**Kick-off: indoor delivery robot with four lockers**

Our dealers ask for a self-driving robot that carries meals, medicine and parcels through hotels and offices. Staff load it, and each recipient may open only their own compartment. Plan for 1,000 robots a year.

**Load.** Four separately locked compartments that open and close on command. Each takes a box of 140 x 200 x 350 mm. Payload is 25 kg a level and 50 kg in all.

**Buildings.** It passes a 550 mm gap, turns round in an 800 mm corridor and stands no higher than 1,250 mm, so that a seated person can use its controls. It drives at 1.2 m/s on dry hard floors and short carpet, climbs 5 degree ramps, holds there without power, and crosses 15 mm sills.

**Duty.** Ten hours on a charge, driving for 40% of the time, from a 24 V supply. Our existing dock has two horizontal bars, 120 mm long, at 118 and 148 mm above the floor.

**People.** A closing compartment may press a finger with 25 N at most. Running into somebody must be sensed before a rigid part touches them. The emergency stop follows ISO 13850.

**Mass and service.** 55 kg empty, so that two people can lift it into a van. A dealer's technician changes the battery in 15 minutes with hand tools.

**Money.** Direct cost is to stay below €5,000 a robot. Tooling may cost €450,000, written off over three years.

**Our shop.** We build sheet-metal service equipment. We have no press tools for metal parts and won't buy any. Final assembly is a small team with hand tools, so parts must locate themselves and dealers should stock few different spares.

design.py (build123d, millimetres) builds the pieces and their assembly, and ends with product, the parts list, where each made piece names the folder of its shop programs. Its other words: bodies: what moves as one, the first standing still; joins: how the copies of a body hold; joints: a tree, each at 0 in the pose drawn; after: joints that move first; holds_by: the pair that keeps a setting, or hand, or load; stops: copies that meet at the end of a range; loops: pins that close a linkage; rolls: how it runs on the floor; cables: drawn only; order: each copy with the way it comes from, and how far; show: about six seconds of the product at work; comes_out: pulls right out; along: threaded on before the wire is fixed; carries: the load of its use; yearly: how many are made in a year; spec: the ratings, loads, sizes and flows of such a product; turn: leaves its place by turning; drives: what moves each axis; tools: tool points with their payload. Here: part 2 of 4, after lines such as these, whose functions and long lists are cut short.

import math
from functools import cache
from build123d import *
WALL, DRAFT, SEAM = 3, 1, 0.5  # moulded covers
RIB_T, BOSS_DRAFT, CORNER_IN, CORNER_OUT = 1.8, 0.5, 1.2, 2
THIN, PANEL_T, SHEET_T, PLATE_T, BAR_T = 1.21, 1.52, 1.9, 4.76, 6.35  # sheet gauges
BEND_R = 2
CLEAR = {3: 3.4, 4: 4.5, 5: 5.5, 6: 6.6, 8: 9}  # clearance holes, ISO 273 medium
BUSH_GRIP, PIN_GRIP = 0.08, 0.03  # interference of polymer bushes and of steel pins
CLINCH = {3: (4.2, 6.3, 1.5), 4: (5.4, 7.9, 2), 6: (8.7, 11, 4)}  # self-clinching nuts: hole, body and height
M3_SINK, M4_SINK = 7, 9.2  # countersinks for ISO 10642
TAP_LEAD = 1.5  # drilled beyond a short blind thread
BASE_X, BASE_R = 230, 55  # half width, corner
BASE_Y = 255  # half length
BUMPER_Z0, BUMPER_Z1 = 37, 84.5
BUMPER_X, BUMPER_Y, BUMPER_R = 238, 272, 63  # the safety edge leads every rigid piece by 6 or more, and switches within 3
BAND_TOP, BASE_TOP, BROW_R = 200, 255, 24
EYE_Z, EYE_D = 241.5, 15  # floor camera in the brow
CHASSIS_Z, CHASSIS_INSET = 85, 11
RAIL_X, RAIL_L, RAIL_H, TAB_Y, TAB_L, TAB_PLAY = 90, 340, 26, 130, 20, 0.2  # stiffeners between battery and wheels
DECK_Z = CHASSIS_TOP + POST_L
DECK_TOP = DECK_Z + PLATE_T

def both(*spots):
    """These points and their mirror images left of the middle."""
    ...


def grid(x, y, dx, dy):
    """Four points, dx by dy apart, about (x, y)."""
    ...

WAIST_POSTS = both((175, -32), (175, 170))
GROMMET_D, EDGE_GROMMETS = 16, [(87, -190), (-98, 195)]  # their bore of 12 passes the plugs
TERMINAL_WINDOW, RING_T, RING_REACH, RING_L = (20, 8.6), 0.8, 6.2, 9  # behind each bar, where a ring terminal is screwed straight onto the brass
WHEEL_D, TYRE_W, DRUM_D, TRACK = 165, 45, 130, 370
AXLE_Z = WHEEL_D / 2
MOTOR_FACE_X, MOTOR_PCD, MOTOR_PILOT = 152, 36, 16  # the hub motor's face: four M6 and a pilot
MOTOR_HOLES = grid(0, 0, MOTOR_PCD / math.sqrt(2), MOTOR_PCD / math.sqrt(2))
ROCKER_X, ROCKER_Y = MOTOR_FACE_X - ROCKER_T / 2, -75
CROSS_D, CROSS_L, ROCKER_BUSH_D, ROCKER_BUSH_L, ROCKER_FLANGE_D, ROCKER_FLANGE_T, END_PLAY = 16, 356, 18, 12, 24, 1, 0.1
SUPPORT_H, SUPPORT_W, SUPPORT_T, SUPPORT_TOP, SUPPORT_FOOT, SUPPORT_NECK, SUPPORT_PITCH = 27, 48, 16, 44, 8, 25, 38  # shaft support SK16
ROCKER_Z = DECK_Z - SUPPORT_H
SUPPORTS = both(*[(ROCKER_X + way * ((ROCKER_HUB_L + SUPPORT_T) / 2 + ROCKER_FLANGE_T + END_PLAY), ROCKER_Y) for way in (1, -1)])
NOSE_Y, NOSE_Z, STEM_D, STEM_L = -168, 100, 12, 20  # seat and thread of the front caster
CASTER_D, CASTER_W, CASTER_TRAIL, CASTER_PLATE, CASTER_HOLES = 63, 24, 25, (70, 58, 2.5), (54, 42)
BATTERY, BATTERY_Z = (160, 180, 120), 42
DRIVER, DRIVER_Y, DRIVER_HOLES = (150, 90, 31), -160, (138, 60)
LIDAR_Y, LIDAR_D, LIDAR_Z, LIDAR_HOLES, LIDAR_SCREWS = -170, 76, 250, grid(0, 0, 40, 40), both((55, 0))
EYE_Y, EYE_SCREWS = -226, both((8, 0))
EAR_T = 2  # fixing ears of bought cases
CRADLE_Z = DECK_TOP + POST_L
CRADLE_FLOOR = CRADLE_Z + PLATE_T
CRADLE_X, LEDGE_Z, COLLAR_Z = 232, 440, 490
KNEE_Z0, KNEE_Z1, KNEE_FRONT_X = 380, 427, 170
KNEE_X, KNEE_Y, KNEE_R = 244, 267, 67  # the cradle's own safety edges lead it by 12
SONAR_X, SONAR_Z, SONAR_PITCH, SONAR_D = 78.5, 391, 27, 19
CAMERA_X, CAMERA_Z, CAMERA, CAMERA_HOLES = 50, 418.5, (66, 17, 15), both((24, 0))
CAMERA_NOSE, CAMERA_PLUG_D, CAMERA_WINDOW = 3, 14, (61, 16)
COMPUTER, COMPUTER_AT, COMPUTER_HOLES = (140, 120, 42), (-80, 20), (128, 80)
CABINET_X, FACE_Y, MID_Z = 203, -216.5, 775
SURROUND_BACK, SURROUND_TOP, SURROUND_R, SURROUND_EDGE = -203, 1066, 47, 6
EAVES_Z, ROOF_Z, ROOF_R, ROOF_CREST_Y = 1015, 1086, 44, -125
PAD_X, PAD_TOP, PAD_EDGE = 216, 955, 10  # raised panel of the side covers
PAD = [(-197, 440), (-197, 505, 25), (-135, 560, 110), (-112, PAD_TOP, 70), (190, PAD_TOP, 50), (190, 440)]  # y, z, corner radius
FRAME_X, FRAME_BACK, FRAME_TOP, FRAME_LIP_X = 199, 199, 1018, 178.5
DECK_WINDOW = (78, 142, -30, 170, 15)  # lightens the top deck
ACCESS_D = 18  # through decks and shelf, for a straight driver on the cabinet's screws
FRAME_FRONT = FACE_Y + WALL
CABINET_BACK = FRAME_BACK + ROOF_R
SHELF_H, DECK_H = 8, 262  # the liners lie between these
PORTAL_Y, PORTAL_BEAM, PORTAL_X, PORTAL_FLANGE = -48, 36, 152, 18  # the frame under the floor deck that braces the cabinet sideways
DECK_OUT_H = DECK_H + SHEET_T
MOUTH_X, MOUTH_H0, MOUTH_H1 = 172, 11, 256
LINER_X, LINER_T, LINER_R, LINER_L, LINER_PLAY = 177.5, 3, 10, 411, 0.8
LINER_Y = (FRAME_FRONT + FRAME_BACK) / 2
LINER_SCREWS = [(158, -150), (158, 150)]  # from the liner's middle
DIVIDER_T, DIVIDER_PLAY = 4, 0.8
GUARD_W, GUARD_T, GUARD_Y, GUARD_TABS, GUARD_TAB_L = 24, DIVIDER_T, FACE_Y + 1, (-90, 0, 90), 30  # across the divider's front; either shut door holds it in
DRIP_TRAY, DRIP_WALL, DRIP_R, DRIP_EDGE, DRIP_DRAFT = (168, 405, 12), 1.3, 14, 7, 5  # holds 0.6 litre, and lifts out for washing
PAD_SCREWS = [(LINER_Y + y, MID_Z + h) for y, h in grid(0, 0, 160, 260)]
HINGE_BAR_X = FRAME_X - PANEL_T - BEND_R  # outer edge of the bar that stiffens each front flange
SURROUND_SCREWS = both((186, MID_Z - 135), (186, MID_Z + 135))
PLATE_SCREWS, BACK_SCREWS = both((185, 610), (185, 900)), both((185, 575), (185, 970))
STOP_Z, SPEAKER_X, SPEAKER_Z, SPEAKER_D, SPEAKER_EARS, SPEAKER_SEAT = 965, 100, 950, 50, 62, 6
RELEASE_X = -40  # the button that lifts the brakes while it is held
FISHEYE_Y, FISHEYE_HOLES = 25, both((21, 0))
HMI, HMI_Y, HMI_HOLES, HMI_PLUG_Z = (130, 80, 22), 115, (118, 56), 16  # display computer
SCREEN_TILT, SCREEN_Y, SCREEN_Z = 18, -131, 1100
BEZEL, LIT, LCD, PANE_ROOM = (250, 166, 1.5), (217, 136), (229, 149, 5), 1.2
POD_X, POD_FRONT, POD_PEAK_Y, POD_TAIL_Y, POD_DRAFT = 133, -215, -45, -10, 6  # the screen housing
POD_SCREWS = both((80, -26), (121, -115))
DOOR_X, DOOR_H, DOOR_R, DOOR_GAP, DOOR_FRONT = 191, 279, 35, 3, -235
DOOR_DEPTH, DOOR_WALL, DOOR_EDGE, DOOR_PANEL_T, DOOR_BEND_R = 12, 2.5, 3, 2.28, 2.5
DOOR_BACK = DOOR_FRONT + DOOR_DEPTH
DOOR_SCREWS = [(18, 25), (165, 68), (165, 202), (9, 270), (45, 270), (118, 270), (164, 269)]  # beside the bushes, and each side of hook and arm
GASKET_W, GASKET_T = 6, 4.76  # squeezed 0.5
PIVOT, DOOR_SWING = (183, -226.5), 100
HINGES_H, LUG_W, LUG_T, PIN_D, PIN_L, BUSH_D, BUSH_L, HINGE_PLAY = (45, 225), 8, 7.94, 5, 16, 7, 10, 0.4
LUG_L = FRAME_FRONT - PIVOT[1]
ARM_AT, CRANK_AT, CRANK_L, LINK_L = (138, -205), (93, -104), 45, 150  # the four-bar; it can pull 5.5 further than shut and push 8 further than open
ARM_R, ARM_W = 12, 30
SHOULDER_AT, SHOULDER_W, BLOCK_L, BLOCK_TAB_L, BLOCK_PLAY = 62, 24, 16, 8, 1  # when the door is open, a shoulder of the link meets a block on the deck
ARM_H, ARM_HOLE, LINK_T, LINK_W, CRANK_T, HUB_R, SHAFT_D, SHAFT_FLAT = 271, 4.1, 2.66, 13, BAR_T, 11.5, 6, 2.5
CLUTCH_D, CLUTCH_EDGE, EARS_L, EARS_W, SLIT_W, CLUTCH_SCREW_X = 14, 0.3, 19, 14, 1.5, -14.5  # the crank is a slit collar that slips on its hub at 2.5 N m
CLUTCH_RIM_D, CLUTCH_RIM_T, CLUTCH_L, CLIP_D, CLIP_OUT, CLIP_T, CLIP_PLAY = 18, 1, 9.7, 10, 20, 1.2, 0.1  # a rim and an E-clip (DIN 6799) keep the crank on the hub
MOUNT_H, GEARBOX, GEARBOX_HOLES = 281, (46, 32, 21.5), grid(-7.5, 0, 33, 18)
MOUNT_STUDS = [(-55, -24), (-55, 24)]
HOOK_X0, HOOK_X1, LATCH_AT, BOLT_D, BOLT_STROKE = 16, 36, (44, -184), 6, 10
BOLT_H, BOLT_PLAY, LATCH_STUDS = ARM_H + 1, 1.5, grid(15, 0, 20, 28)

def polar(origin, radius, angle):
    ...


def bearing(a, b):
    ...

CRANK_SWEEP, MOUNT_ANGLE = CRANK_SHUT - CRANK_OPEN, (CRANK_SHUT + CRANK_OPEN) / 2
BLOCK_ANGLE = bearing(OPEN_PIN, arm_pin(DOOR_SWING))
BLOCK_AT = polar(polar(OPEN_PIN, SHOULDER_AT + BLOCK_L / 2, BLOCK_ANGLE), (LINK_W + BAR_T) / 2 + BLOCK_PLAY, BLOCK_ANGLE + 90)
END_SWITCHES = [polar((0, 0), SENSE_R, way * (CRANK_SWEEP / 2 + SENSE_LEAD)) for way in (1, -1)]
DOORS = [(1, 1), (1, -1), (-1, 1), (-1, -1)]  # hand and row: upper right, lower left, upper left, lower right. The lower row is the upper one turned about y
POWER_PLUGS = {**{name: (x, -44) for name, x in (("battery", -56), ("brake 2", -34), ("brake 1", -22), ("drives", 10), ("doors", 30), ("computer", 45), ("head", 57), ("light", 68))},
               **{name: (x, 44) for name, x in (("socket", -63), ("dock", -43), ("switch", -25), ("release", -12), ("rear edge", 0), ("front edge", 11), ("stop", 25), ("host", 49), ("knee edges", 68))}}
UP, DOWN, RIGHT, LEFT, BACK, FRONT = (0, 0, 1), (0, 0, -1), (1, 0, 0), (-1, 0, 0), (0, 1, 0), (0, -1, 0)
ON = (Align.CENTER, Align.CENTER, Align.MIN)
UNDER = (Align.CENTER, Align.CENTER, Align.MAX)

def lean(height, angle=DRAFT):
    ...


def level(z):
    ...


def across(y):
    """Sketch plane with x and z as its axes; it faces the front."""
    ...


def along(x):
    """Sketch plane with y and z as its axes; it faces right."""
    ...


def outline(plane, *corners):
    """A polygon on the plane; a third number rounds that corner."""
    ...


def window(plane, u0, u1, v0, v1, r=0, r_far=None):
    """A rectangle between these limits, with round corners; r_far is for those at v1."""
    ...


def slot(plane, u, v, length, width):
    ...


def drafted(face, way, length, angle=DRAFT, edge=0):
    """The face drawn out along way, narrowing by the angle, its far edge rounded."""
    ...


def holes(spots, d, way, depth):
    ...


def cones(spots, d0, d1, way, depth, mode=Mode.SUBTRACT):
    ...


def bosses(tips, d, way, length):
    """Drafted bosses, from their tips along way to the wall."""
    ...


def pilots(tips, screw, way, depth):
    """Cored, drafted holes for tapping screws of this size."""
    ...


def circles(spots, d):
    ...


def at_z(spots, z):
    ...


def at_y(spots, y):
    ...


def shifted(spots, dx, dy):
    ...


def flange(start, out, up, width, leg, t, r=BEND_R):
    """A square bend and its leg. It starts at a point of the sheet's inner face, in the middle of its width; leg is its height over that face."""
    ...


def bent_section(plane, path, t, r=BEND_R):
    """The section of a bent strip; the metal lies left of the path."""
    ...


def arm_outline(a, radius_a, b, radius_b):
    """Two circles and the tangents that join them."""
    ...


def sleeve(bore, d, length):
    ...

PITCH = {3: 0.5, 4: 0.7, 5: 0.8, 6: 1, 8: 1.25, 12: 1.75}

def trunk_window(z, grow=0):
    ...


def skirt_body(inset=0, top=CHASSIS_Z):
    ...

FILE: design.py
def make_hinge_bar():  # welded behind a front flange, it spreads the doors' loads and takes the surround's threads
    with BuildPart() as bar:
        with BuildSketch(across(FRAME_FRONT + PANEL_T)):
            add(window(Plane.XY, FRAME_LIP_X, HINGE_BAR_X, MID_Z - FRAME_TOP, FRAME_TOP - MID_Z, 3))
            circles([(PIVOT[0], row * h) for row in (1, -1) for h in HINGES_H], CLEAR[4])
            circles(shifted(SURROUND_SCREWS[::2], 0, -MID_Z), 3)
        extrude(amount=BAR_T, dir=BACK)
    return bar.part


def turned(spots, origin, angle):
    return [polar(origin, math.hypot(*spot), bearing((0, 0), spot) + angle) for spot in spots]


DECK_X = FRAME_X - PANEL_T - SHEET_T - BEND_R  # where the side bends of decks and shelf start
DECK_FRONT, DECK_BACK = FRAME_FRONT + 2, FRAME_BACK - 2 - SHEET_T - BEND_R
DRIVE_STUDS = both(*turned(MOUNT_STUDS, CRANK_AT, MOUNT_ANGLE), *shifted(LATCH_STUDS, *LATCH_AT))
HEAD_STUDS = [*shifted(FISHEYE_HOLES, 0, FISHEYE_Y), *grid(0, HMI_Y, *HMI_HOLES)]
BAY_SCREWS = both(*shifted(LINER_SCREWS, 0, LINER_Y))


def drive_deck(more_holes, windows=()):
    """A deck that closes a level and carries its two door drives; the bay lies under z = 0."""
    with BuildPart() as deck:
        with BuildSketch():
            notch = [(ARM_AT[0] - 10, DECK_FRONT, 2), (ARM_AT[0] - 10, ARM_AT[1] + 9, 5), (ARM_AT[0] + 10, ARM_AT[1] + 9, 5), (ARM_AT[0] + 10, DECK_FRONT, 2)]  # the link's screw swings out through it
            right = [*notch, (LINER_X, DECK_FRONT, 3), (LINER_X, -165, 3), (DECK_X, -165), (DECK_X, DECK_BACK)]
            add(outline(Plane.XY, *right, *[(-x, *rest) for x, *rest in reversed(right)]))
            circles(DRIVE_STUDS, 3)
            circles(WAIST_POSTS, ACCESS_D)
            for spots, d in more_holes:
                circles(spots, d)
            for side in (1, -1):
                with Locations((side * BLOCK_AT[0], BLOCK_AT[1])):
                    Rectangle(BLOCK_TAB_L + TAB_PLAY, BAR_T + TAB_PLAY, side * BLOCK_ANGLE, mode=Mode.SUBTRACT)
                for x0, x1, *rest in windows:
                    add(window(Plane.XY, side * x0, side * x1, *rest), mode=Mode.SUBTRACT)
        extrude(amount=SHEET_T)
        for side in (1, -1):
            add(flange((side * DECK_X, 10, 0), (side, 0, 0), DOWN, 350, 42, SHEET_T))
        add(flange((0, DECK_BACK, SHEET_T), BACK, UP, 340, 12, SHEET_T))
    return deck.part


def make_top_deck():
    return drive_deck([(BAY_SCREWS, CLEAR[4]), (HEAD_STUDS, 3)], [DECK_WINDOW])


def make_floor_deck():  # lies upside down
    return drive_deck([(BAY_SCREWS, CLINCH[4][0])])


def make_door_stop():  # stands on edge, its shoulder on y = 0 and its tab welded in the deck's slot
    right = [(BLOCK_TAB_L / 2, 0.2 - SHEET_T), (BLOCK_TAB_L / 2, 0), (BLOCK_L / 2, 0), (BLOCK_L / 2, ARM_H - DECK_OUT_H - 0.6)]
    with BuildPart() as stop:
        extrude(outline(level(-BAR_T / 2), *right, *[(-x, y) for x, y in reversed(right)]), amount=BAR_T, dir=UP)
    return stop.part


def make_portal():  # its beam carries the floor deck; its legs are welded to the side panels and stand on their feet
    top, foot, back = MID_Z - DECK_OUT_H, CRADLE_FLOOR + PANEL_T, PORTAL_Y + SHEET_T
    bend, toe = top - SHEET_T - BEND_R, foot + 6
    right = [(PORTAL_X, top - PORTAL_BEAM, 25), (PORTAL_X, foot, 3), (DECK_X, foot), (DECK_X, bend)]
    with BuildPart() as portal:
        extrude(outline(across(PORTAL_Y), *right, *[(-x, *rest) for x, *rest in reversed(right)]), amount=SHEET_T, dir=BACK)
        add(flange((0, back, bend), UP, BACK, 2 * PORTAL_X, PORTAL_FLANGE, SHEET_T))
        for side in (1, -1):
            add(flange((side * DECK_X, back, (toe + bend - 6) / 2), (side, 0, 0), BACK, bend - 6 - toe, PORTAL_FLANGE, SHEET_T))
    return portal.part


def make_shelf():  # its top lies on z = 0; its front lip is welded between the hinge bars
    front, lip = DECK_FRONT + SHEET_T + BEND_R, FRAME_LIP_X - TAB_PLAY / 2
    with BuildPart() as shelf:
        right = [(lip, front), (lip, front + 5, 2), (DECK_X, front + 5, 2), (DECK_X, DECK_BACK)]
        extrude(outline(Plane.XY, *right, *[(-x, *rest) for x, *rest in reversed(right)]), amount=SHEET_T, dir=DOWN)
        holes(at_z(WAIST_POSTS, 0), ACCESS_D, DOWN, SHEET_T)
        for side in (1, -1):
            add(flange((side * DECK_X, -7, -SHEET_T), (side, 0, 0), DOWN, 380, 24, SHEET_T))
        for y, out in ((front, FRONT), (DECK_BACK, BACK)):
            add(flange((0, y, -SHEET_T), out, DOWN, 2 * lip, 2 * SHELF_H - SHEET_T, SHEET_T))
    return shelf.part


def make_back_plate():
    with BuildPart() as plate:
        with BuildSketch(across(FRAME_BACK)):
            add(window(Plane.XY, 4 - FRAME_X, FRAME_X - 4, MID_Z - DECK_H - 14, MID_Z + DECK_H, 5))
            circles([*PLATE_SCREWS, *BACK_SCREWS], CLEAR[3])
        extrude(amount=THIN, dir=BACK)
    return plate.part


def make_bay_liner():  # floor, outer wall and ceiling of one bay; the gap between two liners is the divider's groove
    x0, x1, z0, z1 = DIVIDER_T / 2 + DIVIDER_PLAY, LINER_X, SHELF_H + LINER_PLAY, DECK_H
    with BuildPart() as liner:
        extrude(bent_section(across(0), [(x0, z0), (x1, z0), (x1, z1), (x0, z1)], LINER_T, LINER_R), amount=LINER_L / 2, both=True)
        holes(at_z(LINER_SCREWS, z1), CLEAR[4], DOWN, LINER_T)
        cones(at_z(LINER_SCREWS, z1 - LINER_T), M4_SINK, CLEAR[4], UP, (M4_SINK - CLEAR[4]) / 2)
    return liner.part


DIVIDER_H = DECK_H - SHELF_H - 1


def make_divider():
    with BuildPart() as divider:
        with BuildSketch():
            add(window(Plane.XY, GUARD_Y, FRAME_BACK, 0, DIVIDER_H, 4))
            with Locations(*[(GUARD_Y, DIVIDER_H / 2 + h) for h in GUARD_TABS]):
                Rectangle(2 * GUARD_T, GUARD_TAB_L)
        extrude(amount=DIVIDER_T)
    return divider.part


def make_divider_guard():  # glued over the divider's tabs; it reaches 10 behind each door
    with BuildPart() as guard:
        with BuildSketch():
            RectangleRounded(GUARD_W, DIVIDER_H - 14, 4)
            with Locations(*[(0, h) for h in GUARD_TABS]):
                Rectangle(DIVIDER_T + TAB_PLAY, GUARD_TAB_L + TAB_PLAY, mode=Mode.SUBTRACT)
        extrude(amount=GUARD_T)
    return guard.part


def drip_tray_body(inset=0, above=0):
    """The tray's outside or, inset, its room; above draws it on past the rim."""
    width, length, depth = DRIP_TRAY
    shrink = inset - lean(above, DRIP_DRAFT)
    rim = window(level(depth + above), shrink - width / 2, width / 2 - shrink, shrink - length / 2, length / 2 - shrink, DRIP_R - shrink)
    return drafted(rim, DOWN, depth + above - inset, DRIP_DRAFT, DRIP_EDGE - inset)


def make_drip_tray():  # stands on z = 0
    with BuildPart() as tray:
        add(drip_tray_body())
        add(drip_tray_body(DRIP_WALL), mode=Mode.SUBTRACT)
    return tray.part


# ================================================================ cabinet covers
def surround_body(inset=0):
    rim = window(across(SURROUND_BACK), inset - CABINET_X, CABINET_X - inset, COLLAR_Z + SEAM + inset, SURROUND_TOP - inset, 7 - inset, SURROUND_R - inset)
    return drafted(rim, FRONT, SURROUND_BACK - FACE_Y - inset, edge=SURROUND_EDGE - inset)


@cache
def surround_form():
    with BuildPart() as form:
        add(surround_body())
        cones(at_y(SURROUND_SCREWS, FACE_Y), M3_SINK, CLEAR[3], BACK, (M3_SINK - CLEAR[3]) / 2)  # behind the doors
    return form.part


def make_surround():
    with BuildPart() as surround:
        add(surround_form())
        add(surround_body(WALL), mode=Mode.SUBTRACT)
        with BuildSketch(across(FACE_Y)):  # what the doors hide
            for row in (1, -1):
                groove = DIVIDER_T / 2 + DIVIDER_PLAY
                add(window(Plane.XY, -MOUTH_X, MOUTH_X, MID_Z + row * MOUTH_H0, MID_Z + row * MOUTH_H1, LINER_R))
                add(window(Plane.XY, -groove, groove, MID_Z + row * (SHELF_H - 1), MID_Z + row * (DECK_H + 1)))
                for side in (1, -1):
                    add(window(Plane.XY, side * (ARM_AT[0] - 18), side * (ARM_AT[0] + 25), MID_Z + row * (DECK_H + 1.3), MID_Z + row * (DOOR_H - 0.5), 3))
                    add(window(Plane.XY, side * (HOOK_X0 - 10), side * (HOOK_X1 + 3), MID_Z + row * (ARM_H - 2), MID_Z + row * (ARM_H + 4.5), 2))
                    with Locations(*[(side * PIVOT[0], MID_Z + row * h) for h in HINGES_H]):
                        Rectangle(LUG_W + 1, LUG_T + 1.2)
            with Locations(*SURROUND_SCREWS):
                Circle(CLEAR[3] / 2)
        extrude(amount=WALL, dir=BACK, mode=Mode.SUBTRACT)
    return surround.part


SKIN_X = CABINET_X - WALL


def pad_body(inset=0):
    """The raised panel, which sweeps forward into the cradle."""
    face = outline(along(SKIN_X), *PAD)
    with BuildPart() as pad:
        add(drafted(Face(face.outer_wire().offset_2d(-inset)) if inset else face, RIGHT, PAD_X - SKIN_X - inset, 8, PAD_EDGE - inset))
        split(bisect_by=Plane((CABINET_X, 0, COLLAR_Z + SEAM + 0.1 + inset), z_dir=(-lean(1), 0, 1)))
    return pad.part


@cache
def side_cover_form():
    with BuildPart() as form:
        extrude(window(along(SKIN_X), SURROUND_BACK + SEAM, FRAME_BACK - SEAM, COLLAR_Z + SEAM, EAVES_Z - SEAM), amount=WALL)
        add(pad_body())
    return form.part


def make_side_cover_right():
    tips, reach = [(FRAME_X, y, z) for y, z in PAD_SCREWS], PAD_X - WALL - FRAME_X
    with BuildPart() as cover:
        add(side_cover_form())
        add(pad_body(WALL), mode=Mode.SUBTRACT)
        for z in (670, 820):  # ribs
            add(drafted(window(along(PAD_X - WALL), -95, 170, z - RIB_T / 2, z + RIB_T / 2), LEFT, 9, BOSS_DRAFT))
        bosses(tips, 7, RIGHT, reach)
        pilots(tips, 3.5, RIGHT, reach)
    return cover.part


def make_side_cover_left():
    return mirror(make_side_cover_right(), Plane.YZ)


def back_body(inset=0):
    x, r = CABINET_X - inset, ROOF_R - inset
    with BuildPart() as body:
        extrude(window(level(COLLAR_Z - 5), -x, x, FRAME_BACK - 10, CABINET_BACK - inset, 0, r), amount=EAVES_Z - COLLAR_Z + 10)
        split(bisect_by=across(FRAME_BACK), keep=Keep.BOTTOM)
    return body.part


WELL_FLOOR = 2.5
WELL_Y = FRAME_BACK + THIN


@cache
def back_cover_form():
    with BuildPart() as form:
        add(back_body())
        add(drafted(window(across(FRAME_BACK), -BASE_X, BASE_X, COLLAR_Z + SEAM, EAVES_Z - SEAM), BACK, ROOF_R + 1, BOSS_DRAFT), mode=Mode.INTERSECT)
        cones(at_y(BACK_SCREWS, WELL_Y + WELL_FLOOR), 7.5, 7.5 + 2 * lean(ROOF_R), BACK, ROOF_R)
    return form.part


def make_back_cover():
    inside = CABINET_BACK - WALL
    ears = at_y([(x, z + way * SPEAKER_EARS / 2) for x, z in both((SPEAKER_X, SPEAKER_Z)) for way in (1, -1)], inside - SPEAKER_SEAT - EAR_T)
    with BuildPart() as room:
        add(back_body(WALL))
        cones(at_y(BACK_SCREWS, WELL_Y), 12, 12 + 2 * lean(ROOF_R), BACK, ROOF_R)
    with BuildPart() as cover:
        add(back_cover_form())
        add(room.part, mode=Mode.SUBTRACT)
        holes(at_y(BACK_SCREWS, WELL_Y), CLEAR[3], BACK, WELL_FLOOR)
        bosses(ears, 6, BACK, SPEAKER_SEAT + EAR_T)
        pilots(ears, 2.9, BACK, SPEAKER_SEAT + EAR_T + 0.5)
        with BuildSketch(across(CABINET_BACK)):
            with Locations((0, STOP_Z)):
                Circle(22.3 / 2)  # IEC 60947 panel hole
            with Locations((RELEASE_X, STOP_Z)):
                Circle(19.3 / 2)
            with Locations(*both((SPEAKER_X, SPEAKER_Z))), GridLocations(0, 7, 1, 6):
                SlotOverall(44, 3)  # speaker grilles
            with Locations(*both((SPEAKER_X, 570), (SPEAKER_X, 840))), GridLocations(0, 9, 1, 4):
                SlotOverall(60, 4)  # vents
        extrude(amount=WALL, mode=Mode.SUBTRACT)
    return cover.part


SPACER_L, SPACER_THREAD = 30, 6  # between top deck and roof
ROOF_BOSS_Z = MID_Z + DECK_OUT_H + SPACER_L
ROOF_RISE = ROOF_Z - SURROUND_TOP
CREST_R = ((ROOF_CREST_Y - SURROUND_BACK) ** 2 + ROOF_RISE**2) / (2 * ROOF_RISE)  # the arc from the surround up to the flat roof


def roof_profile(inset=0):
    r, back = CREST_R - inset, CABINET_BACK - inset
    with BuildSketch(along(0)) as sketch:
        with BuildLine():
            crest = CenterArc((ROOF_CREST_Y, ROOF_Z - CREST_R), r, 90, 45)
            FilletPolyline(crest @ 0, (back - lean(ROOF_Z - EAVES_Z + 40), ROOF_Z - inset), (back + lean(40), EAVES_Z - 40), radius=ROOF_R + 2 - inset)
            Polyline((back + lean(40), EAVES_Z - 40), ((crest @ 1).X, EAVES_Z - 40), crest @ 1)
        make_face()
    return sketch.sketch.face()


def roof_body(inset=0):
    with BuildPart() as body:
        extrude(roof_profile(inset), amount=CABINET_X - inset, both=True)
        flanks = body.faces().filter_by(Axis.X)
        draft(flanks, level(EAVES_Z), DRAFT)
        top = [edge for edge in body.edges() if abs(edge.center().X) > 100 and edge.center().Z > EAVES_Z - 30 and edge.center().Y > -220]
        fillet(top, ROOF_R - inset)
        split(bisect_by=level(EAVES_Z))
    return body.part


@cache
def roof_form():
    with BuildPart() as form:
        add(roof_body())
        split(bisect_by=Plane((0, SURROUND_BACK + SEAM / 2, EAVES_Z), z_dir=(0, 1, -lean(1, BOSS_DRAFT))))
    return form.part


def make_roof():
    tips, ceiling = at_z(BAY_SCREWS, ROOF_BOSS_Z), ROOF_Z - WALL
    with BuildPart() as room:
        add(roof_body(WALL))
        cones(tips, 9.5, 9.5 + 2 * lean(20, BOSS_DRAFT), UP, 20)  # bosses for inserts
    with BuildPart() as roof:
        add(roof_form())
        add(room.part, mode=Mode.SUBTRACT)
        holes(tips, 5, UP, 8)
        for tip in tips:
            cones([tip], 4.8, 4.2, UP, ceiling - ROOF_BOSS_Z - min(tip[1] - ROOF_CREST_Y, 0) ** 2 / (2 * CREST_R))
        add(drafted(window(level(EAVES_Z), 15 - POD_X, POD_X - 15, POD_FRONT - 20, POD_PEAK_Y - 6, 8), UP, ROOF_Z - EAVES_Z + 1), mode=Mode.SUBTRACT)  # under the screen
        holes(at_z(POD_SCREWS, ceiling), CLEAR[3], UP, WALL)
        holes([(0, FISHEYE_Y, ceiling)], 18, UP, WALL)
    return roof.part


POD_Z = SURROUND_TOP + 0.2


def pod_body(inset=0):
    """The wedge that carries the screen, with a tail that falls to the roof."""
    face = lambda y: SCREEN_Z + lean(y - SCREEN_Y, SCREEN_TILT) - (BEZEL[2] + inset) / math.cos(math.radians(SCREEN_TILT))
    peak, tail = POD_PEAK_Y - inset * 0.3, POD_TAIL_Y - inset * 1.3
    with BuildPart() as body:
        add(drafted(window(level(POD_Z), inset - POD_X, POD_X - inset, POD_FRONT + inset, POD_TAIL_Y + 4 - inset, 11 - inset), UP, 66, POD_DRAFT))
        profile = outline(along(0), (POD_FRONT - 5, POD_Z - 9), (tail + 26, POD_Z - 9), (tail, ROOF_Z), (peak, face(peak), 9 - inset), (POD_FRONT - 5, face(POD_FRONT - 5)))
        extrude(profile, amount=BASE_X, both=True, mode=Mode.INTERSECT)
    return body.part


def make_screen_housing():
    tips = at_z(POD_SCREWS, ROOF_Z)
    with BuildPart() as room:
        add(pod_body(WALL))
        cones(tips, 6, 6 + 2 * lean(40, BOSS_DRAFT), UP, 40)  # bosses
    with BuildPart() as housing:
        add(pod_body())
        add(room.part, mode=Mode.SUBTRACT)
        extrude(roof_profile(), amount=BASE_X, both=True, mode=Mode.SUBTRACT)
        pilots(tips, 2.9, UP, 14)
        half = LCD[1] / 2 * math.cos(math.radians(SCREEN_TILT))
        add(drafted(window(level(POD_Z), -LCD[0] / 2 - 2, LCD[0] / 2 + 2, SCREEN_Y - half - 1.5, SCREEN_Y + half + 4, 2), UP, 66), mode=Mode.SUBTRACT)
    return housing.part


# ================================================================ doors, drawn with z = 0 at MID_Z
def door_outline(y, inset=0):
    low, x, z, r = DOOR_GAP / 2 + inset, DOOR_X - inset, DOOR_H - inset, 4 - inset
    return outline(across(y), (low, low, r), (x, low, r), (x, z, DOOR_R - inset), (low, z, r))


def door_body(inset=0):
    return drafted(door_outline(DOOR_BACK, inset), FRONT, DOOR_DEPTH - inset, edge=DOOR_EDGE - inset)


def bush_spans():
    """Each bush starts beside its lug and runs toward the middle of the door."""
    return [(h + way * (LUG_T / 2 + HINGE_PLAY), way) for h, way in zip(HINGES_H, (1, -1))]


def make_door_shell_right():
    skin, deep = DOOR_FRONT + DOOR_WALL, DOOR_DEPTH - DOOR_WALL
    with BuildPart() as shell:
        add(door_body())
        add(door_body(DOOR_WALL), mode=Mode.SUBTRACT)
        # ribs, bosses and bush seats
        for z in (95, 175):
            add(drafted(window(across(skin), 3, DOOR_X - 1.5, z - 0.75, z + 0.75), BACK, deep - 0.3, BOSS_DRAFT))
        add(drafted(window(across(skin), 94.25, 95.75, 3, DOOR_H - 1.5), BACK, deep - 0.3, BOSS_DRAFT))
        bosses(at_y(DOOR_SCREWS, DOOR_BACK), 6, FRONT, deep)
        pilots(at_y(DOOR_SCREWS, DOOR_BACK), 2.9, FRONT, deep)
        for z, way in bush_spans():
            for start in (0, BUSH_L / 2, BUSH_L):  # two saddles and an end stop
                add(drafted(window(across(skin), PIVOT[0] - 22, DOOR_X - 1.5, z + way * (start + 0.1), z + way * (start + 1.7)), BACK, deep, BOSS_DRAFT))
            with BuildSketch(level(z - way)):
                with Locations((PIVOT[0], PIVOT[1] + BUSH_D / 2)):
                    SlotCenterToCenter(BUSH_D, BUSH_D, rotation=90)
            extrude(amount=way * (BUSH_L + 1), mode=Mode.SUBTRACT)
        for h in HINGES_H:  # the lugs swing through these notches
            add(drafted(window(across(DOOR_BACK), PIVOT[0], DOOR_X + 5, h - LUG_T / 2 - 1, h + LUG_T / 2 + 1), FRONT, deep + 0.8), mode=Mode.SUBTRACT)
    return shell.part


def make_door_shell_left():
    return mirror(make_door_shell_right(), Plane.YZ)


def make_door_panel_right():  # closes the shell, holds the bushes in, and has an arm for the link and a hook for the latch
    back, root = DOOR_BACK + DOOR_PANEL_T, ARM_H - DOOR_BEND_R
    tabs = [(ARM_AT[0] - ARM_R, ARM_AT[0] - ARM_R + ARM_W, ARM_AT[1] + 8, ARM_R), (HOOK_X0, HOOK_X1, LATCH_AT[1] + 12, 4)]
    with BuildPart() as panel:
        with BuildSketch(across(back)):
            add(Plane.XZ.to_local_coords(door_outline(0, 1.5)))
            add(window(Plane.XY, DOOR_X - 4, DOOR_X + 5, 0, DOOR_H), mode=Mode.SUBTRACT)
            for h in HINGES_H:
                add(window(Plane.XY, PIVOT[0] - LUG_W / 2 - 0.5, DOOR_X, h - LUG_T / 2 - 1, h + LUG_T / 2 + 1), mode=Mode.SUBTRACT)
            for x0, x1, *_ in tabs:  # bend reliefs
                add(window(Plane.XY, x0 - 2.5, x1 + 2.5, root - 2.5, DOOR_H + 5, 1), mode=Mode.SUBTRACT)
                add(window(Plane.XY, x0, x1, root - 5, root))
            circles(DOOR_SCREWS, CLEAR[3])
        extrude(amount=DOOR_PANEL_T)
        for x0, x1, tip, corner in tabs:
            add(flange(((x0 + x1) / 2, back, root), UP, BACK, x1 - x0, tip - back, DOOR_PANEL_T, DOOR_BEND_R))
            fillet([edge for edge in panel.edges().filter_by(Axis.Z) if abs(edge.center().Y - tip) < 0.01], corner)
        holes([(*ARM_AT, ARM_H)], ARM_HOLE, UP, DOOR_PANEL_T)
        extrude(window(level(ARM_H), HOOK_X1 - 10, HOOK_X1 + 5, LATCH_AT[1] - BOLT_D / 2 - BOLT_PLAY, LATCH_AT[1] + BOLT_D / 2 + BOLT_PLAY, 1), amount=DOOR_PANEL_T, mode=Mode.SUBTRACT)
    return panel.part


def make_door_panel_left():
    return mirror(make_door_panel_right(), Plane.YZ)


def gasket_corners():
    x0, x1, z0, z1, w = 5, MOUTH_X + 0.5, MOUTH_H0 - 1, MOUTH_H1 + 1, GASKET_W
    return [(x0, z0 - w, 1), (x1 + w, z0 - w, LINER_R + w), (x1 + w, z1 + w, LINER_R + w), (x0, z1 + w, 1), (x0, z1, 1), (x1, z1, LINER_R), (x1, z0, LINER_R), (x0, z0, 1)]


def make_door_gasket():  # open-cell foam, under 10 kPa at a quarter's squeeze, that cushions three sides; the seam between two doors stays open. Drawn at its free thickness
    with BuildPart() as gasket:
        extrude(outline(level(-GASKET_T / 2), *gasket_corners()), amount=GASKET_T)
    return gasket.part


LUG_THREAD = (4, 6.2)


def make_hinge_lug():  # about the pin's axis
    with BuildPart() as lug:
        with BuildSketch(level(-LUG_T / 2)):
            Circle(LUG_W / 2)
            Rectangle(LUG_W, LUG_L, align=(Align.CENTER, Align.MIN))
            Circle((PIN_D - PIN_GRIP) / 2, mode=Mode.SUBTRACT)
        extrude(amount=LUG_T)
        holes([(0, LUG_L, 0)], LUG_THREAD[0], FRONT, LUG_THREAD[1])
        holes([(0, LUG_L, 0)], 4 - PITCH[4], FRONT, LUG_THREAD[1] + TAP_LEAD)
    return lug.part


def make_drive_bracket():  # about the crank's axis, standing on z = 0
    z = MOUNT_H - DECK_OUT_H
    with BuildPart() as bracket:
        extrude(bent_section(across(0), [(-63, 0), (-40, 0), (-40, z), (18, z)], SHEET_T), amount=33, both=True)
        holes(at_z(MOUNT_STUDS, 0), CLEAR[3], UP, SHEET_T)
        holes(at_z(GEARBOX_HOLES, z), CLEAR[3], UP, SHEET_T)
        holes([(0, 0, z)], 12.2, UP, SHEET_T)  # takes the gearbox's pilot
        holes(at_z(END_SWITCHES, z), 5, UP, SHEET_T)
    return bracket.part


def make_crank(slit=True):
    with BuildPart() as crank:
        with BuildSketch():
            add(arm_outline((0, 0), HUB_R, (CRANK_L, 0), 6))
            add(window(Plane.XY, -EARS_L, 0, -EARS_W / 2, EARS_W / 2, 1))
            circles([(0, 0)], CLUTCH_D)
            circles([(CRANK_L, 0)], 4)
        extrude(amount=CRANK_T)
        holes([(CLUTCH_SCREW_X, 0, CRANK_T / 2)], CLEAR[3], BACK, EARS_W / 2)
        holes([(CLUTCH_SCREW_X, 0, CRANK_T / 2)], 3, FRONT, EARS_W / 2)
        holes([(0, 0, CRANK_T / 2)], CLEAR[3], FRONT, 2 * HUB_R)  # for the key of the hub's set screw
        if slit:
            extrude(window(Plane.XY, -EARS_L, 0, -SLIT_W / 2, SLIT_W / 2), amount=CRANK_T, mode=Mode.SUBTRACT)
    return crank.part


CLIP_Z = CRANK_T + CLIP_PLAY


def make_clutch_hub():  # its rim lies under z = 0
    bore, r, groove, end = SHAFT_D / 2, CLUTCH_D / 2, CLIP_D / 2, CLIP_Z + CLIP_T + 0.05
    with BuildPart() as hub:
        revolve(outline(Plane.XZ, (bore, -CLUTCH_RIM_T), (CLUTCH_RIM_D / 2, -CLUTCH_RIM_T), (CLUTCH_RIM_D / 2, 0), (r, 0), (r, CLIP_Z), (groove, CLIP_Z), (groove, end), (r, end),
                        (r, CLUTCH_L - CLUTCH_EDGE), (r - CLUTCH_EDGE, CLUTCH_L), (bore + CLUTCH_EDGE, CLUTCH_L), (bore, CLUTCH_L - CLUTCH_EDGE)), Axis.Z)
        holes([(0, 0, CRANK_T / 2)], 3, FRONT, r)  # set screw, on the shaft's flat
    return hub.part


def make_link():  # a shoulder on each side, so that it serves both hands
    shoulder = [(SHOULDER_AT - 12, LINK_W / 2), (SHOULDER_AT - 5, SHOULDER_W / 2, 2), (SHOULDER_AT, SHOULDER_W / 2, 1)]
    with BuildPart() as link:
        with BuildSketch():
            with Locations((LINK_L / 2, 0)):
                SlotCenterToCenter(LINK_L, LINK_W)
            add(outline(Plane.XY, *[(x, -y, *rest) for x, y, *rest in shoulder], *reversed(shoulder)))
            circles([(0, 0), (LINK_L, 0)], BUSH_D)
        extrude(amount=LINK_T)
    return link.part


# ================================================================ bought units, to their catalogue sizes
AXLE_D, HUB_BEARINGS, BRAKE_Z = 20, (13, 46), 27


def make_hub_stator():  # flange, axle and the wound pack with 27 slots; the flange's face lies on z = 0
    with BuildPart() as stator:
        Cylinder((MOTOR_PILOT - 0.05) / 2, 6, align=UNDER)
        Cylinder(25, 12, align=ON)
        Cylinder(AXLE_D / 2, 53, align=ON)
        with BuildSketch(level(19)):
            Circle(57)
            with PolarLocations(50, 27):
                Rectangle(16, 3, mode=Mode.SUBTRACT)
        extrude(amount=28)
        revolve(window(Plane.XZ, AXLE_D / 2, 34, 19, 21), Axis.Z, mode=Mode.SUBTRACT)
        revolve(window(Plane.XZ, AXLE_D / 2, 34, BRAKE_Z, 47), Axis.Z, mode=Mode.SUBTRACT)  # room for the brake
        holes(at_z(MOTOR_HOLES, 0), 6, UP, 11)
    return stator.part


def make_hub_brake():  # springs close it on the rotor, a coil lifts it; magnet, armature and disc are drawn as one
    return sleeve(AXLE_D, 64, HUB_BEARINGS[1] - BRAKE_Z - 0.2)


def make_hub_rotor():
    with BuildPart() as rotor:
        revolve(outline(Plane.XZ, (16, 12.5), (DRUM_D / 2, 12.5, 1), (DRUM_D / 2, 55, 1), (56, 55), (52, 52), (26, 52), (22, 55), (0, 55), (0, 53.5),
                        (16, 53.5), (16, 46), (32, 46), (32, 49), (58, 49), (58, 17), (22, 17), (22, 20), (16, 20)), Axis.Z)
    return rotor.part


def make_hub_bearing():  # 6804, its rings and balls drawn as one
    return sleeve(AXLE_D + 0.06, 32, 7)


def make_tyre():
    middle = TRACK / 2 - MOTOR_FACE_X
    with BuildPart() as tyre:
        revolve(window(Plane.XZ, DRUM_D / 2, WHEEL_D / 2, middle - TYRE_W / 2, middle + TYRE_W / 2), Axis.Z)
        fillet(tyre.edges().filter_by(GeomType.CIRCLE).group_by(SortBy.RADIUS)[-1], 7)
        for z in (middle - 8, middle + 8):
            revolve(window(Plane.XZ, WHEEL_D / 2 - 2.5, WHEEL_D / 2 + 1, z - 1.5, z + 1.5), Axis.Z, mode=Mode.SUBTRACT)
    return tyre.part


CROWN_Z, FRONT_CROWN_Z = CHASSIS_Z - 10.5, NOSE_Z - 16


def swivel_race(top, crown):
    """Ball race and king pin of a caster."""
    revolve(outline(Plane.XZ, (0, top), (21, top), (21, crown + 3.5, 2), (5, crown + 3.5), (5, crown - 0.1), (9, crown - 0.1), (9, crown - 3), (0, crown - 3)), Axis.Z)


def make_caster_plate():
    with BuildPart() as plate:
        with BuildSketch(level(CHASSIS_Z)):
            RectangleRounded(*CASTER_PLATE[:2], 6)
            circles(grid(0, 0, *CASTER_HOLES), CLEAR[6])
        extrude(amount=-CASTER_PLATE[2])
        swivel_race(CHASSIS_Z - 1, CROWN_Z)
    return plate.part


def make_caster_stem():
    with BuildPart() as stem:
        with BuildSketch(level(NOSE_Z)):
            RegularPolygon(19 / 2, 6, major_radius=False)
        extrude(amount=-7)
        with Locations((0, 0, NOSE_Z)):
            Cylinder(STEM_D / 2, STEM_L, align=ON)
        chamfer(stem.edges().sort_by(Axis.Z)[-1], 1)
        swivel_race(NOSE_Z - 7, FRONT_CROWN_Z)
    return stem.part


def make_caster_fork(d, trail, crown):
    axle, inner = d / 2, CASTER_W / 2 + 0.3
    with BuildPart() as fork:
        with Locations((0, 0, crown)):
            Cylinder(22, 3.45, align=ON)
        Hole(5.03)
        for x in (inner, -inner - 2.5):
            extrude(outline(along(x), (-15, crown), (-15, crown - 10, 8), (trail - 2, axle - 9, 7), (trail + 12, axle - 5, 7), (15, crown)), amount=2.5, dir=RIGHT)
        with Locations(along(0).shift_origin((0, trail, axle))):
            Cylinder(4, 2 * inner + 9)
    return fork.part


def make_caster_wheel(d):
    with BuildPart() as wheel:
        Cylinder(d / 2, CASTER_W)
        fillet(wheel.edges().filter_by(GeomType.CIRCLE), 5)
        Hole(4.03)
    return wheel.part


LOCK_H, LOCK_SEAT, LOCK_SLIT = 39, 9, 1.5

def make_shaft_support():  # stands on z = 0, its bore along y
    neck = SUPPORT_NECK / 2
    right = [(SUPPORT_W / 2, 0), (SUPPORT_W / 2, SUPPORT_FOOT), (neck, SUPPORT_FOOT, 1), (neck, SUPPORT_TOP, 1)]
    with BuildPart() as support:
        with BuildSketch(across(0)):
            add(outline(Plane.XY, *right, *[(-x, *rest) for x, *rest in reversed(right)]))
            circles([(0, SUPPORT_H)], CROSS_D)
            add(window(Plane.XY, -LOCK_SLIT / 2, LOCK_SLIT / 2, SUPPORT_H, SUPPORT_TOP), mode=Mode.SUBTRACT)
        extrude(amount=SUPPORT_T / 2, both=True)
        holes(both((SUPPORT_PITCH / 2, 0, 0)), CLEAR[5], UP, SUPPORT_FOOT)
        holes([(0, 0, LOCK_H)], 4, LEFT, neck)
        holes([(0, 0, LOCK_H)], CLEAR[4], RIGHT, neck)
        holes([(LOCK_SEAT, 0, LOCK_H)], 7.5, RIGHT, neck)
    return support.part


def make_rocker_bush():  # its flange bears on z = 0
    with BuildPart() as bush:
        Cylinder(ROCKER_FLANGE_D / 2, ROCKER_FLANGE_T, align=ON)
        Cylinder((ROCKER_BUSH_D + BUSH_GRIP) / 2, ROCKER_BUSH_L - ROCKER_FLANGE_T, align=UNDER)
        chamfer(bush.edges().sort_by(Axis.Z)[0], 0.5)
        Hole((CROSS_D + 0.08) / 2)
    return bush.part


def make_safety_edge():  # hollow rubber profile with a normally closed strip, bent round one half of the base
    with BuildPart() as edge:
        extrude(window(level(BUMPER_Z0), -BUMPER_X, BUMPER_X, -BUMPER_Y, BUMPER_Y, BUMPER_R), amount=BUMPER_Z1 - BUMPER_Z0, dir=UP)
        fillet(edge.faces().filter_by(Axis.Z).edges(), 6)
        add(skirt_body(top=BUMPER_Z1 + 5), mode=Mode.SUBTRACT)
        split(bisect_by=across(-SEAM))
    return edge.part


def make_knee_edge_right():  # the same kind of profile, bent round one side of the cradle
    with BuildPart() as edge:
        extrude(window(level(KNEE_Z0), -KNEE_X, KNEE_X, -KNEE_Y, KNEE_Y, KNEE_R), amount=KNEE_Z1 - KNEE_Z0, dir=UP)
        fillet(edge.faces().filter_by(Axis.Z).edges(), 6)
        add(drafted(window(level(CRADLE_Z), -CRADLE_X, CRADLE_X, -BASE_Y, BASE_Y, BASE_R), UP, LEDGE_Z - CRADLE_Z), mode=Mode.SUBTRACT)
        extrude(window(level(KNEE_Z0 - 1), -KNEE_FRONT_X, KNEE_FRONT_X, -KNEE_Y - 5, 0), amount=KNEE_Z1 - KNEE_Z0 + 2, dir=UP, mode=Mode.SUBTRACT)  # clear of the sensor band
        split(bisect_by=along(SEAM))
    return edge.part


def make_knee_edge_left():
    return mirror(make_knee_edge_right(), Plane.YZ)


SOCKET_H = 4


def cased_unit(size, ears, hole, sockets, fins=0, plug_z=None):
    """A case on z = 0 with a fixing ear at each side and rows of keyed sockets: on top, or at plug_z in its front and rear."""
    length, width, height = size
    with BuildPart() as unit:
        with BuildSketch():
            RectangleRounded(length, width, 4)
            circles(grid(0, 0, *ears), hole)
        extrude(amount=EAR_T)
        Box(ears[0] - 12, width, height, align=ON)
        if fins:
            with Locations((0, 0, height)), GridLocations(9, 0, fins, 1):
                Box(5, width - 50, 8, align=UNDER, mode=Mode.SUBTRACT)
        with Locations(*[Plane((x, y, plug_z), x_dir=RIGHT, z_dir=(0, y, 0)) if plug_z else Plane((x, y, height)) for x, y in sockets]):
            Box(12, 10, SOCKET_H, align=ON)
    return unit.part


DRIVER_SOCKETS = {"supply": (-30, 30), "bus": (0, 30), "phases 1": (52, 12), "encoder 1": (52, -8), "phases 2": (-52, 12), "encoder 2": (-52, -8)}
COMPUTER_SOCKETS = {**{name: (-49 + 14 * k, 50) for k, name in enumerate(("head", "battery", "lidar", "floor camera", "bus", "safety", "supply", "doors"))},
                    **{name: (-48 + 24 * k, -50) for k, name in enumerate(("dock", "sonar 2", "camera 2", "camera 1", "sonar 1"))}}
HMI_SOCKETS = {**{name: (x, HMI[1] / 2) for name, x in (("speaker 1", 44), ("supply", 26), ("link", -26), ("speaker 2", -44))},
               **{name: (x, -HMI[1] / 2) for name, x in (("antenna 1", 44), ("screen", 26), ("fisheye", -26), ("antenna 2", -44))}}
BATTERY_SOCKET, BMS_SOCKET = (POWER_PLUGS["battery"][0], 70), (-35, 70)


def make_motor_driver():
    return cased_unit(DRIVER, DRIVER_HOLES, CLEAR[4], DRIVER_SOCKETS.values())


def make_navigation_computer():
    return cased_unit(COMPUTER, COMPUTER_HOLES, CLEAR[4], COMPUTER_SOCKETS.values(), fins=12)


def make_display_computer():
    return cased_unit(HMI, HMI_HOLES, CLEAR[3], HMI_SOCKETS.values(), fins=11, plug_z=HMI_PLUG_Z)


def make_battery():
    with BuildPart() as battery:
        Box(*BATTERY, align=ON)
        fillet(battery.edges(), 5)
        with Locations((*BATTERY_SOCKET, BATTERY[2])):
            Box(18, 10, SOCKET_H, align=ON)
        with Locations((*BMS_SOCKET, BATTERY[2])):
            Box(12, 10, SOCKET_H, align=ON)
    return battery.part


LIDAR_SOCKET_H = 3


def make_lidar():
    with BuildPart() as lidar:
        r = LIDAR_D / 2
        revolve(outline(Plane.XZ, (0, 0), (r, 0), (r, 18, 2), (r - 5, 20), (r - 7, 42, 4), (0, 42)), Axis.Z)
        holes(at_z(LIDAR_HOLES, 0), 3, UP, 6)
        holes([(0, 0, 0)], GROMMET_D + 4, UP, LIDAR_SOCKET_H)  # its socket lies in a recess, and its plug in the grommet's bore
    return lidar.part


EYE_H = EYE_Z - DECK_TOP


def make_floor_camera():
    with BuildPart() as camera:
        Box(24, 20, 15.5, align=ON)
        with Locations(Plane((0, -10, EYE_H), z_dir=FRONT)):
            Cylinder(5, 7.5, align=ON)
        holes(at_z(EYE_SCREWS, 0), 3, UP, 7)
    return camera.part


def make_depth_camera():  # its back lies on z = 0
    with BuildPart() as camera:
        Box(*CAMERA, align=ON)
        extrude(slot(level(CAMERA[2]), 0, 0, CAMERA[0] - 6, CAMERA[1] - 4), amount=CAMERA_NOSE)
        holes([(x, 0, CAMERA[2] + CAMERA_NOSE) for x in (-20, 0, 20)], 7, DOWN, 0.6)
        holes(at_z(CAMERA_HOLES, 0), 3, UP, 6)
    return camera.part


SONAR_DEPTH, PROBES = 14, both((SONAR_PITCH / 2, 0))


def make_sonar():  # sender and receiver; the band's face lies on z = 0
    with BuildPart() as sonar:
        extrude(slot(level(-2), 0, 0, SONAR_PITCH + SONAR_D, SONAR_D), amount=SONAR_DEPTH - 2, dir=DOWN)
        with Locations(*at_z(PROBES, -2)):
            Cylinder(SONAR_D / 2 - 0.5, 3.8, align=ON)
        holes(at_z(PROBES, 1.8), 9, DOWN, 3)
    return sonar.part


def make_sonar_sleeve():
    with BuildPart() as bezel:
        extrude(slot(Plane.XY, 0, 0, SONAR_PITCH + SONAR_D + 8, SONAR_D + 7), amount=1.5)
        extrude(slot(Plane.XY, 0, 0, SONAR_PITCH + SONAR_D + 3.2, SONAR_D + 3.2), amount=8, dir=DOWN)
        extrude(slot(level(-WALL - 0.1), 0, 0, SONAR_PITCH + SONAR_D + 4.2, SONAR_D + 4.2), amount=1.2, dir=DOWN)  # bead behind the wall
        extrude(slot(level(-2), 0, 0, SONAR_PITCH + SONAR_D, SONAR_D), amount=6, dir=DOWN, mode=Mode.SUBTRACT)
        holes(at_z(PROBES, -2), SONAR_D - 1, UP, 4)
    return bezel.part


def make_fisheye_camera():
    lens = ROOF_Z - MID_Z - DECK_OUT_H
    with BuildPart() as camera:
        with BuildSketch():
            RectangleRounded(52, 30, 4)
            circles(FISHEYE_HOLES, CLEAR[3])
        extrude(amount=EAR_T)
        Box(30, 30, 24, align=ON)
        revolve(outline(Plane.XZ, (0, 24), (8, 24), (8, lens + 4, 5), (0, lens + 4)), Axis.Z)
    return camera.part


def make_display_bezel():  # its face lies on z = 0
    with BuildPart() as bezel:
        with BuildSketch():
            RectangleRounded(*BEZEL[:2], 6)
            Rectangle(LIT[0] + 2 * PANE_ROOM, LIT[1] + 2 * PANE_ROOM, mode=Mode.SUBTRACT)
        extrude(amount=-BEZEL[2])
    return bezel.part


def make_display_panel():
    with BuildPart() as panel:
        Box(*LIT, BEZEL[2], align=UNDER)
        with Locations((0, 0, -BEZEL[2])):
            Box(*LCD, align=UNDER)
    return panel.part


def make_speaker():  # its rim lies on z = 0
    r = SPEAKER_D / 2
    with BuildPart() as speaker:
        revolve(outline(Plane.XZ, (0, 5), (r - 3, 0), (r, 0), (r, SPEAKER_SEAT + EAR_T), (14, 14), (14, 24), (0, 24)), Axis.Z)
        with BuildSketch(level(SPEAKER_SEAT + EAR_T)):
            SlotCenterToCenter(SPEAKER_EARS, 10, rotation=90)
            circles([(0, SPEAKER_EARS / 2), (0, -SPEAKER_EARS / 2)], CLEAR[3])
        extrude(amount=1.5)
    return speaker.part


def make_antenna():  # self-adhesive
    with BuildPart() as antenna:
        Box(16, 60, 1.2, align=UNDER)
    return antenna.part


def panel_unit(d, length, head):
    """A round part for a panel hole: the panel's face lies on z = 0; head is the profile in front of it."""
    with BuildPart() as unit:
        revolve(outline(Plane.XZ, (0, -length), (d / 2, -length), (d / 2, 0), *head), Axis.Z)
    return unit.part


STOP_L, SWITCH_L, SOCKET_L, DOCK_EYE_L = 28, 26, 20, 22


def make_stop_button():
    return panel_unit(22, STOP_L, [(15, 0), (15, 4), (9, 4), (9, 10), (18, 10, 1), (18, 20, 7), (0, 20)])


def make_push_button():
    return panel_unit(19, SWITCH_L, [(11, 0), (11, 1), (9, 2), (7.5, 2), (7.5, 1.5), (0, 1.5)])


def make_charging_socket():
    return panel_unit(16, SOCKET_L, [(9.5, 0), (9.5, 2), (8, 2), (8, 7), (6.5, 7), (6.5, 1), (0, 1)])


def make_dock_sensor():
    return panel_unit(12, DOCK_EYE_L, [(7.5, 0), (7.5, 1.5), (4, 1.5), (4, 3, 1.2), (0, 3)])


def make_ring_terminal():  # bent square; its ring lies on z = 0
    with BuildPart() as terminal:
        with BuildSketch():
            with Locations((-RING_REACH / 2 + 1, 0)):
                SlotCenterToCenter(RING_REACH - 2, 7.6)
            circles([(0, 0)], 4.3)
        extrude(amount=RING_T)
        with Locations((-RING_REACH, 0, 0)):
            Cylinder(1.7, RING_L, align=ON)
    return terminal.part


def make_grommet(grip):  # the smaller lip is pushed through the hole
    r, lip = GROMMET_D / 2, 1.2
    with BuildPart() as grommet:
        revolve(outline(Plane.XZ, (r - 2, -lip), (r + 1, -lip, 0.8), (r + 1, 0), (r, 0), (r, grip), (r + 1.5, grip), (r + 1.5, grip + lip, 0.8), (r - 2, grip + lip)), Axis.Z)
    return grommet.part


def make_edge_trim():  # grommet strip round a trunk window
    with BuildPart() as trim:
        extrude(trunk_window(0), amount=PLATE_T)
        for z in (-1.2, PLATE_T):
            extrude(trunk_window(z, 1.5), amount=1.2)
        extrude(trunk_window(-1.2, -2), amount=PLATE_T + 2.4, mode=Mode.SUBTRACT)
    return trim.part


def make_cable_clamp():  # self-adhesive, with a strap that opens
    with BuildPart() as clamp:
        with BuildSketch(across(0)):
            add(window(Plane.XY, -12.5, 12.5, 0, 24, 0, 4))
            add(window(Plane.XY, -11, 11, 2, 22.5, 1, 2.5), mode=Mode.SUBTRACT)
        extrude(amount=6, both=True)
    return clamp.part


def make_e_clip():  # open toward +x
    with BuildPart() as clip:
        with BuildSketch():
            Circle(CLIP_OUT / 2)
            circles([(0, 0)], CLIP_D)
            add(outline(Plane.XY, (0, -0.42 * CLIP_D), (CLIP_D / 3, -0.42 * CLIP_D), (CLIP_D, -0.5 * CLIP_D), (CLIP_D, 0.5 * CLIP_D), (CLIP_D / 3, 0.42 * CLIP_D), (0, 0.42 * CLIP_D)), mode=Mode.SUBTRACT)
        extrude(amount=CLIP_T)
    return clip.part


def make_clinch_nut(thread):
    shank, body, height = CLINCH[thread]
    with BuildPart() as nut:
        Cylinder(body / 2, height, align=ON)
        Cylinder(shank / 2, 0.9, align=UNDER)
        Hole(thread / 2)
    return nut.part


def make_nut(d, across_flats, height):
    with BuildPart() as nut:
        with BuildSketch():
            RegularPolygon(across_flats / 2, 6, major_radius=False)
            circles([(0, 0)], d)
        extrude(amount=height)
    return nut.part


CAN_D, CAN_END = 24.4, -70


def make_gearmotor_case():  # worm gearbox, motor and encoder; the gearbox's face lies on z = 0
    with BuildPart() as case:
        extrude(window(Plane.XY, 15 - GEARBOX[0], 15, -GEARBOX[1] / 2, GEARBOX[1] / 2, 3), amount=GEARBOX[2])
        Cylinder(6, 1.5, align=UNDER)
        with Locations(Plane((15 - GEARBOX[0], 0, CAN_D / 2 + 0.3), z_dir=LEFT)):
            Cylinder(CAN_D / 2, 15 - GEARBOX[0] - CAN_END, align=ON)
        with Locations((CAN_END + 5, 0, CAN_D / 2 + 0.3)):
            Box(7, CAN_D + 3, 10)  # socket
        holes([(0, 0, -1.5)], SHAFT_D + 0.06, UP, 17.6)
        holes(at_z(GEARBOX_HOLES, 0), 3, UP, 6)
    return case.part


def make_gearmotor_shaft():
    out = MOUNT_H + SHEET_T - ARM_H - 0.4
    with BuildPart() as shaft:
        with Locations((0, 0, -out)):
            Cylinder(SHAFT_D / 2 - 0.01, out + 16, align=ON)
        extrude(window(level(-out), -SHAFT_D, SHAFT_D, -SHAFT_D, -SHAFT_FLAT), amount=8, mode=Mode.SUBTRACT)
    return shaft.part


END_SWITCH_L, END_SWITCH_OUT = 16, 4.5


def make_end_switch():  # inductive, with its lock nut on z = 0
    with BuildPart() as switch:
        with Locations((0, 0, -END_SWITCH_OUT)):
            Cylinder(2.5, END_SWITCH_L, align=ON)
        with BuildSketch():
            RegularPolygon(3.5, 6, major_radius=False)
        extrude(amount=2.5)
    return switch.part


LATCH_L, BOLT_OUT, BOLT_Z = 30, 16, BOLT_H - DECK_OUT_H


def make_latch_case():
    with BuildPart() as case:
        with BuildSketch():
            add(window(Plane.XY, 0, LATCH_L, -18, 18, 2))
            circles(LATCH_STUDS, CLEAR[3])
        extrude(amount=EAR_T)
        extrude(window(Plane.XY, 0, LATCH_L, -9, 9, 2), amount=16)
        holes([(0, 0, BOLT_Z)], BOLT_D + 0.08, RIGHT, BOLT_OUT + BOLT_STROKE)
    return case.part


def make_latch_bolt():
    with BuildPart() as bolt:
        with Locations(along(0).shift_origin((0, 0, BOLT_Z))):
            Cylinder(BOLT_D / 2, 2 * BOLT_OUT)
        chamfer(bolt.edges().filter_by(GeomType.CIRCLE).sort_by(Axis.X)[0], 1)
    return bolt.part


def make_link_bush():
    with BuildPart() as bush:
        with Locations((0, 0, LINK_T)):
            Cylinder((BUSH_D + BUSH_GRIP) / 2, 2.5, align=UNDER)
            Cylinder(5.5, 1, align=ON)
        Hole((PIN_D + 0.05) / 2)
    return bush.part


SHOULDER_L, SHOULDER_THREAD, SET_SCREW_L = 4, 6, 4


def make_shoulder_screw():  # its shoulder seats on z = 0
    with BuildPart() as screw:
        revolve(outline(Plane.XZ, (0, -SHOULDER_THREAD), (2, -SHOULDER_THREAD), (2, 0), (PIN_D / 2, 0), (PIN_D / 2, SHOULDER_L), (4.5, SHOULDER_L), (4.5, SHOULDER_L + 2.2), (0, SHOULDER_L + 2.2)), Axis.Z)
        key_socket(SHOULDER_L + 2.2, 2.5, 2)
    return screw.part


# ================================================================ fasteners
def key_socket(top, across_flats, depth):
    with BuildSketch(level(top)) as socket:
        RegularPolygon(across_flats / 2, 6, major_radius=False)
    extrude(socket.sketch, amount=depth, dir=DOWN, mode=Mode.SUBTRACT)


HEADS = {"ISO7380": {3: (5.7, 1.65, 2), 4: (7.6, 2.2, 2.5), 6: (10.5, 3.3, 4), 8: (14, 4.4, 5)},  # diameter, height, key
         "ISO4762": {3: (5.5, 3, 2.5), 4: (7, 4, 3), 5: (8.5, 5, 4), 6: (10, 6, 5), 8: (13, 8, 6)}, "ISO10642": {3: (6.72, 1.86, 2), 4: (8.96, 2.48, 2.5)},
         "TAPPING": {2.9: (5.5, 2.4, 2), 3.5: (6.6, 2.9, 2.5)}}


@cache
def make_screw(name):
    standard, size = name.split()
    d, length = map(float, size.lstrip("M").split("x"))
    head, height, key = HEADS[standard][d]
    r, tip = head / 2, (0.8 * d, 0.1 * d) if standard == "TAPPING" else (0.1 * d, 0.4 * d)
    top = {"ISO7380": [(d / 2, 0), (r, 0), (r, 0.15 * height), (0.75 * r, 0.75 * height, r / 2), (0.42 * r, height), (0, height)],
           "ISO4762": [(d / 2, 0), (r, 0), (r, height, 0.1 * d), (0, height)],
           "ISO10642": [(d / 2, -height), (r, 0), (0, 0)],
           "TAPPING": [(d / 2, 0), (r, 0), (r, height, 0.45 * height), (0, height)]}[standard]
    with BuildPart() as screw:
        revolve(outline(Plane.XZ, (0, -length), (tip[1], -length), (d / 2, tip[0] - length), *top), Axis.Z)
        key_socket(top[-1][1], key, 0.55 * height)
    return screw.part


def make_set_screw():
    with BuildPart() as screw:
        Cylinder(1.5, SET_SCREW_L, align=UNDER)
        chamfer(screw.edges().sort_by(Axis.Z)[0], 0.35)
        key_socket(0, 1.5, 1.6)
    return screw.part


def make_pin(d, length, lead):
    with BuildPart() as pin:
        Cylinder(d / 2, length, align=ON)
        chamfer(pin.edges().filter_by(GeomType.CIRCLE), lead)
    return pin.part


def make_spacer():
    with BuildPart() as spacer:
        with BuildSketch():
            RegularPolygon(3.5, 6, major_radius=False)
        extrude(amount=SPACER_L)
        Cylinder(2, SPACER_L + SPACER_THREAD, align=ON)
        holes([(0, 0, 0)], 4, UP, 10)
    return spacer.part


def make_insert():
    with BuildPart() as insert:
        Cylinder(2.5, 8, align=UNDER)
        Hole(2)
    return insert.part


# ================================================================ places
def facing(spots, way, x_dir=None):
    """Places whose z axis points along way; for a screw, that is the side of its head."""
    return [Location(Plane(spot, x_dir=x_dir, z_dir=way)) for spot in spots]


def on_rear_wall(spots, depth=0):
    """Places on the base's leaning rear wall, or so far behind its face; a depth makes them face inward."""
    out = Vector(0, 1, -lean(1)).normalized()
    return facing([Vector(x, BASE_Y - lean(BAND_TOP - z), z) - out * depth for x, z in spots], -out if depth else out, RIGHT)


def door_point(k, x, y, h):
    hand, row = DOORS[k]
    return hand * row * x, y, MID_Z + row * h


def door_way(k, x, y, z):
    hand, row = DOORS[k]
    return hand * row * x, y, row * z


def row_place(row):
    return Pos(0, 0, MID_Z) * Rot(0, 90 - 90 * row, 0)


def at_doors(spots, h, angle=0):
    """A place at each door for each spot, for pieces that are the same on both sides of their x axis."""
    return [row_place(row) * Location((hand * x, y, h), (0, 0, 90 + hand * (angle - 90))) for hand, row in DOORS for x, y in spots]


def facing_at_doors(spots, way):
    return [place for k in range(4) for place in facing([door_point(k, *spot) for spot in spots], door_way(k, *way))]


def on_mount(spots):
    return turned(spots, CRANK_AT, MOUNT_ANGLE)


WHEELS = [Location(Plane((side * MOTOR_FACE_X, 0, AXLE_Z), x_dir=(0, side, 0), z_dir=(side, 0, 0))) for side in (1, -1)]
ROCKERS = facing(both((ROCKER_X, ROCKER_Y, ROCKER_Z)), RIGHT, BACK)
SUPPORT_PLACES = facing(at_z(SUPPORTS, DECK_Z), DOWN, FRONT)
HALVES = [Location(), Rot(0, 0, 180)]
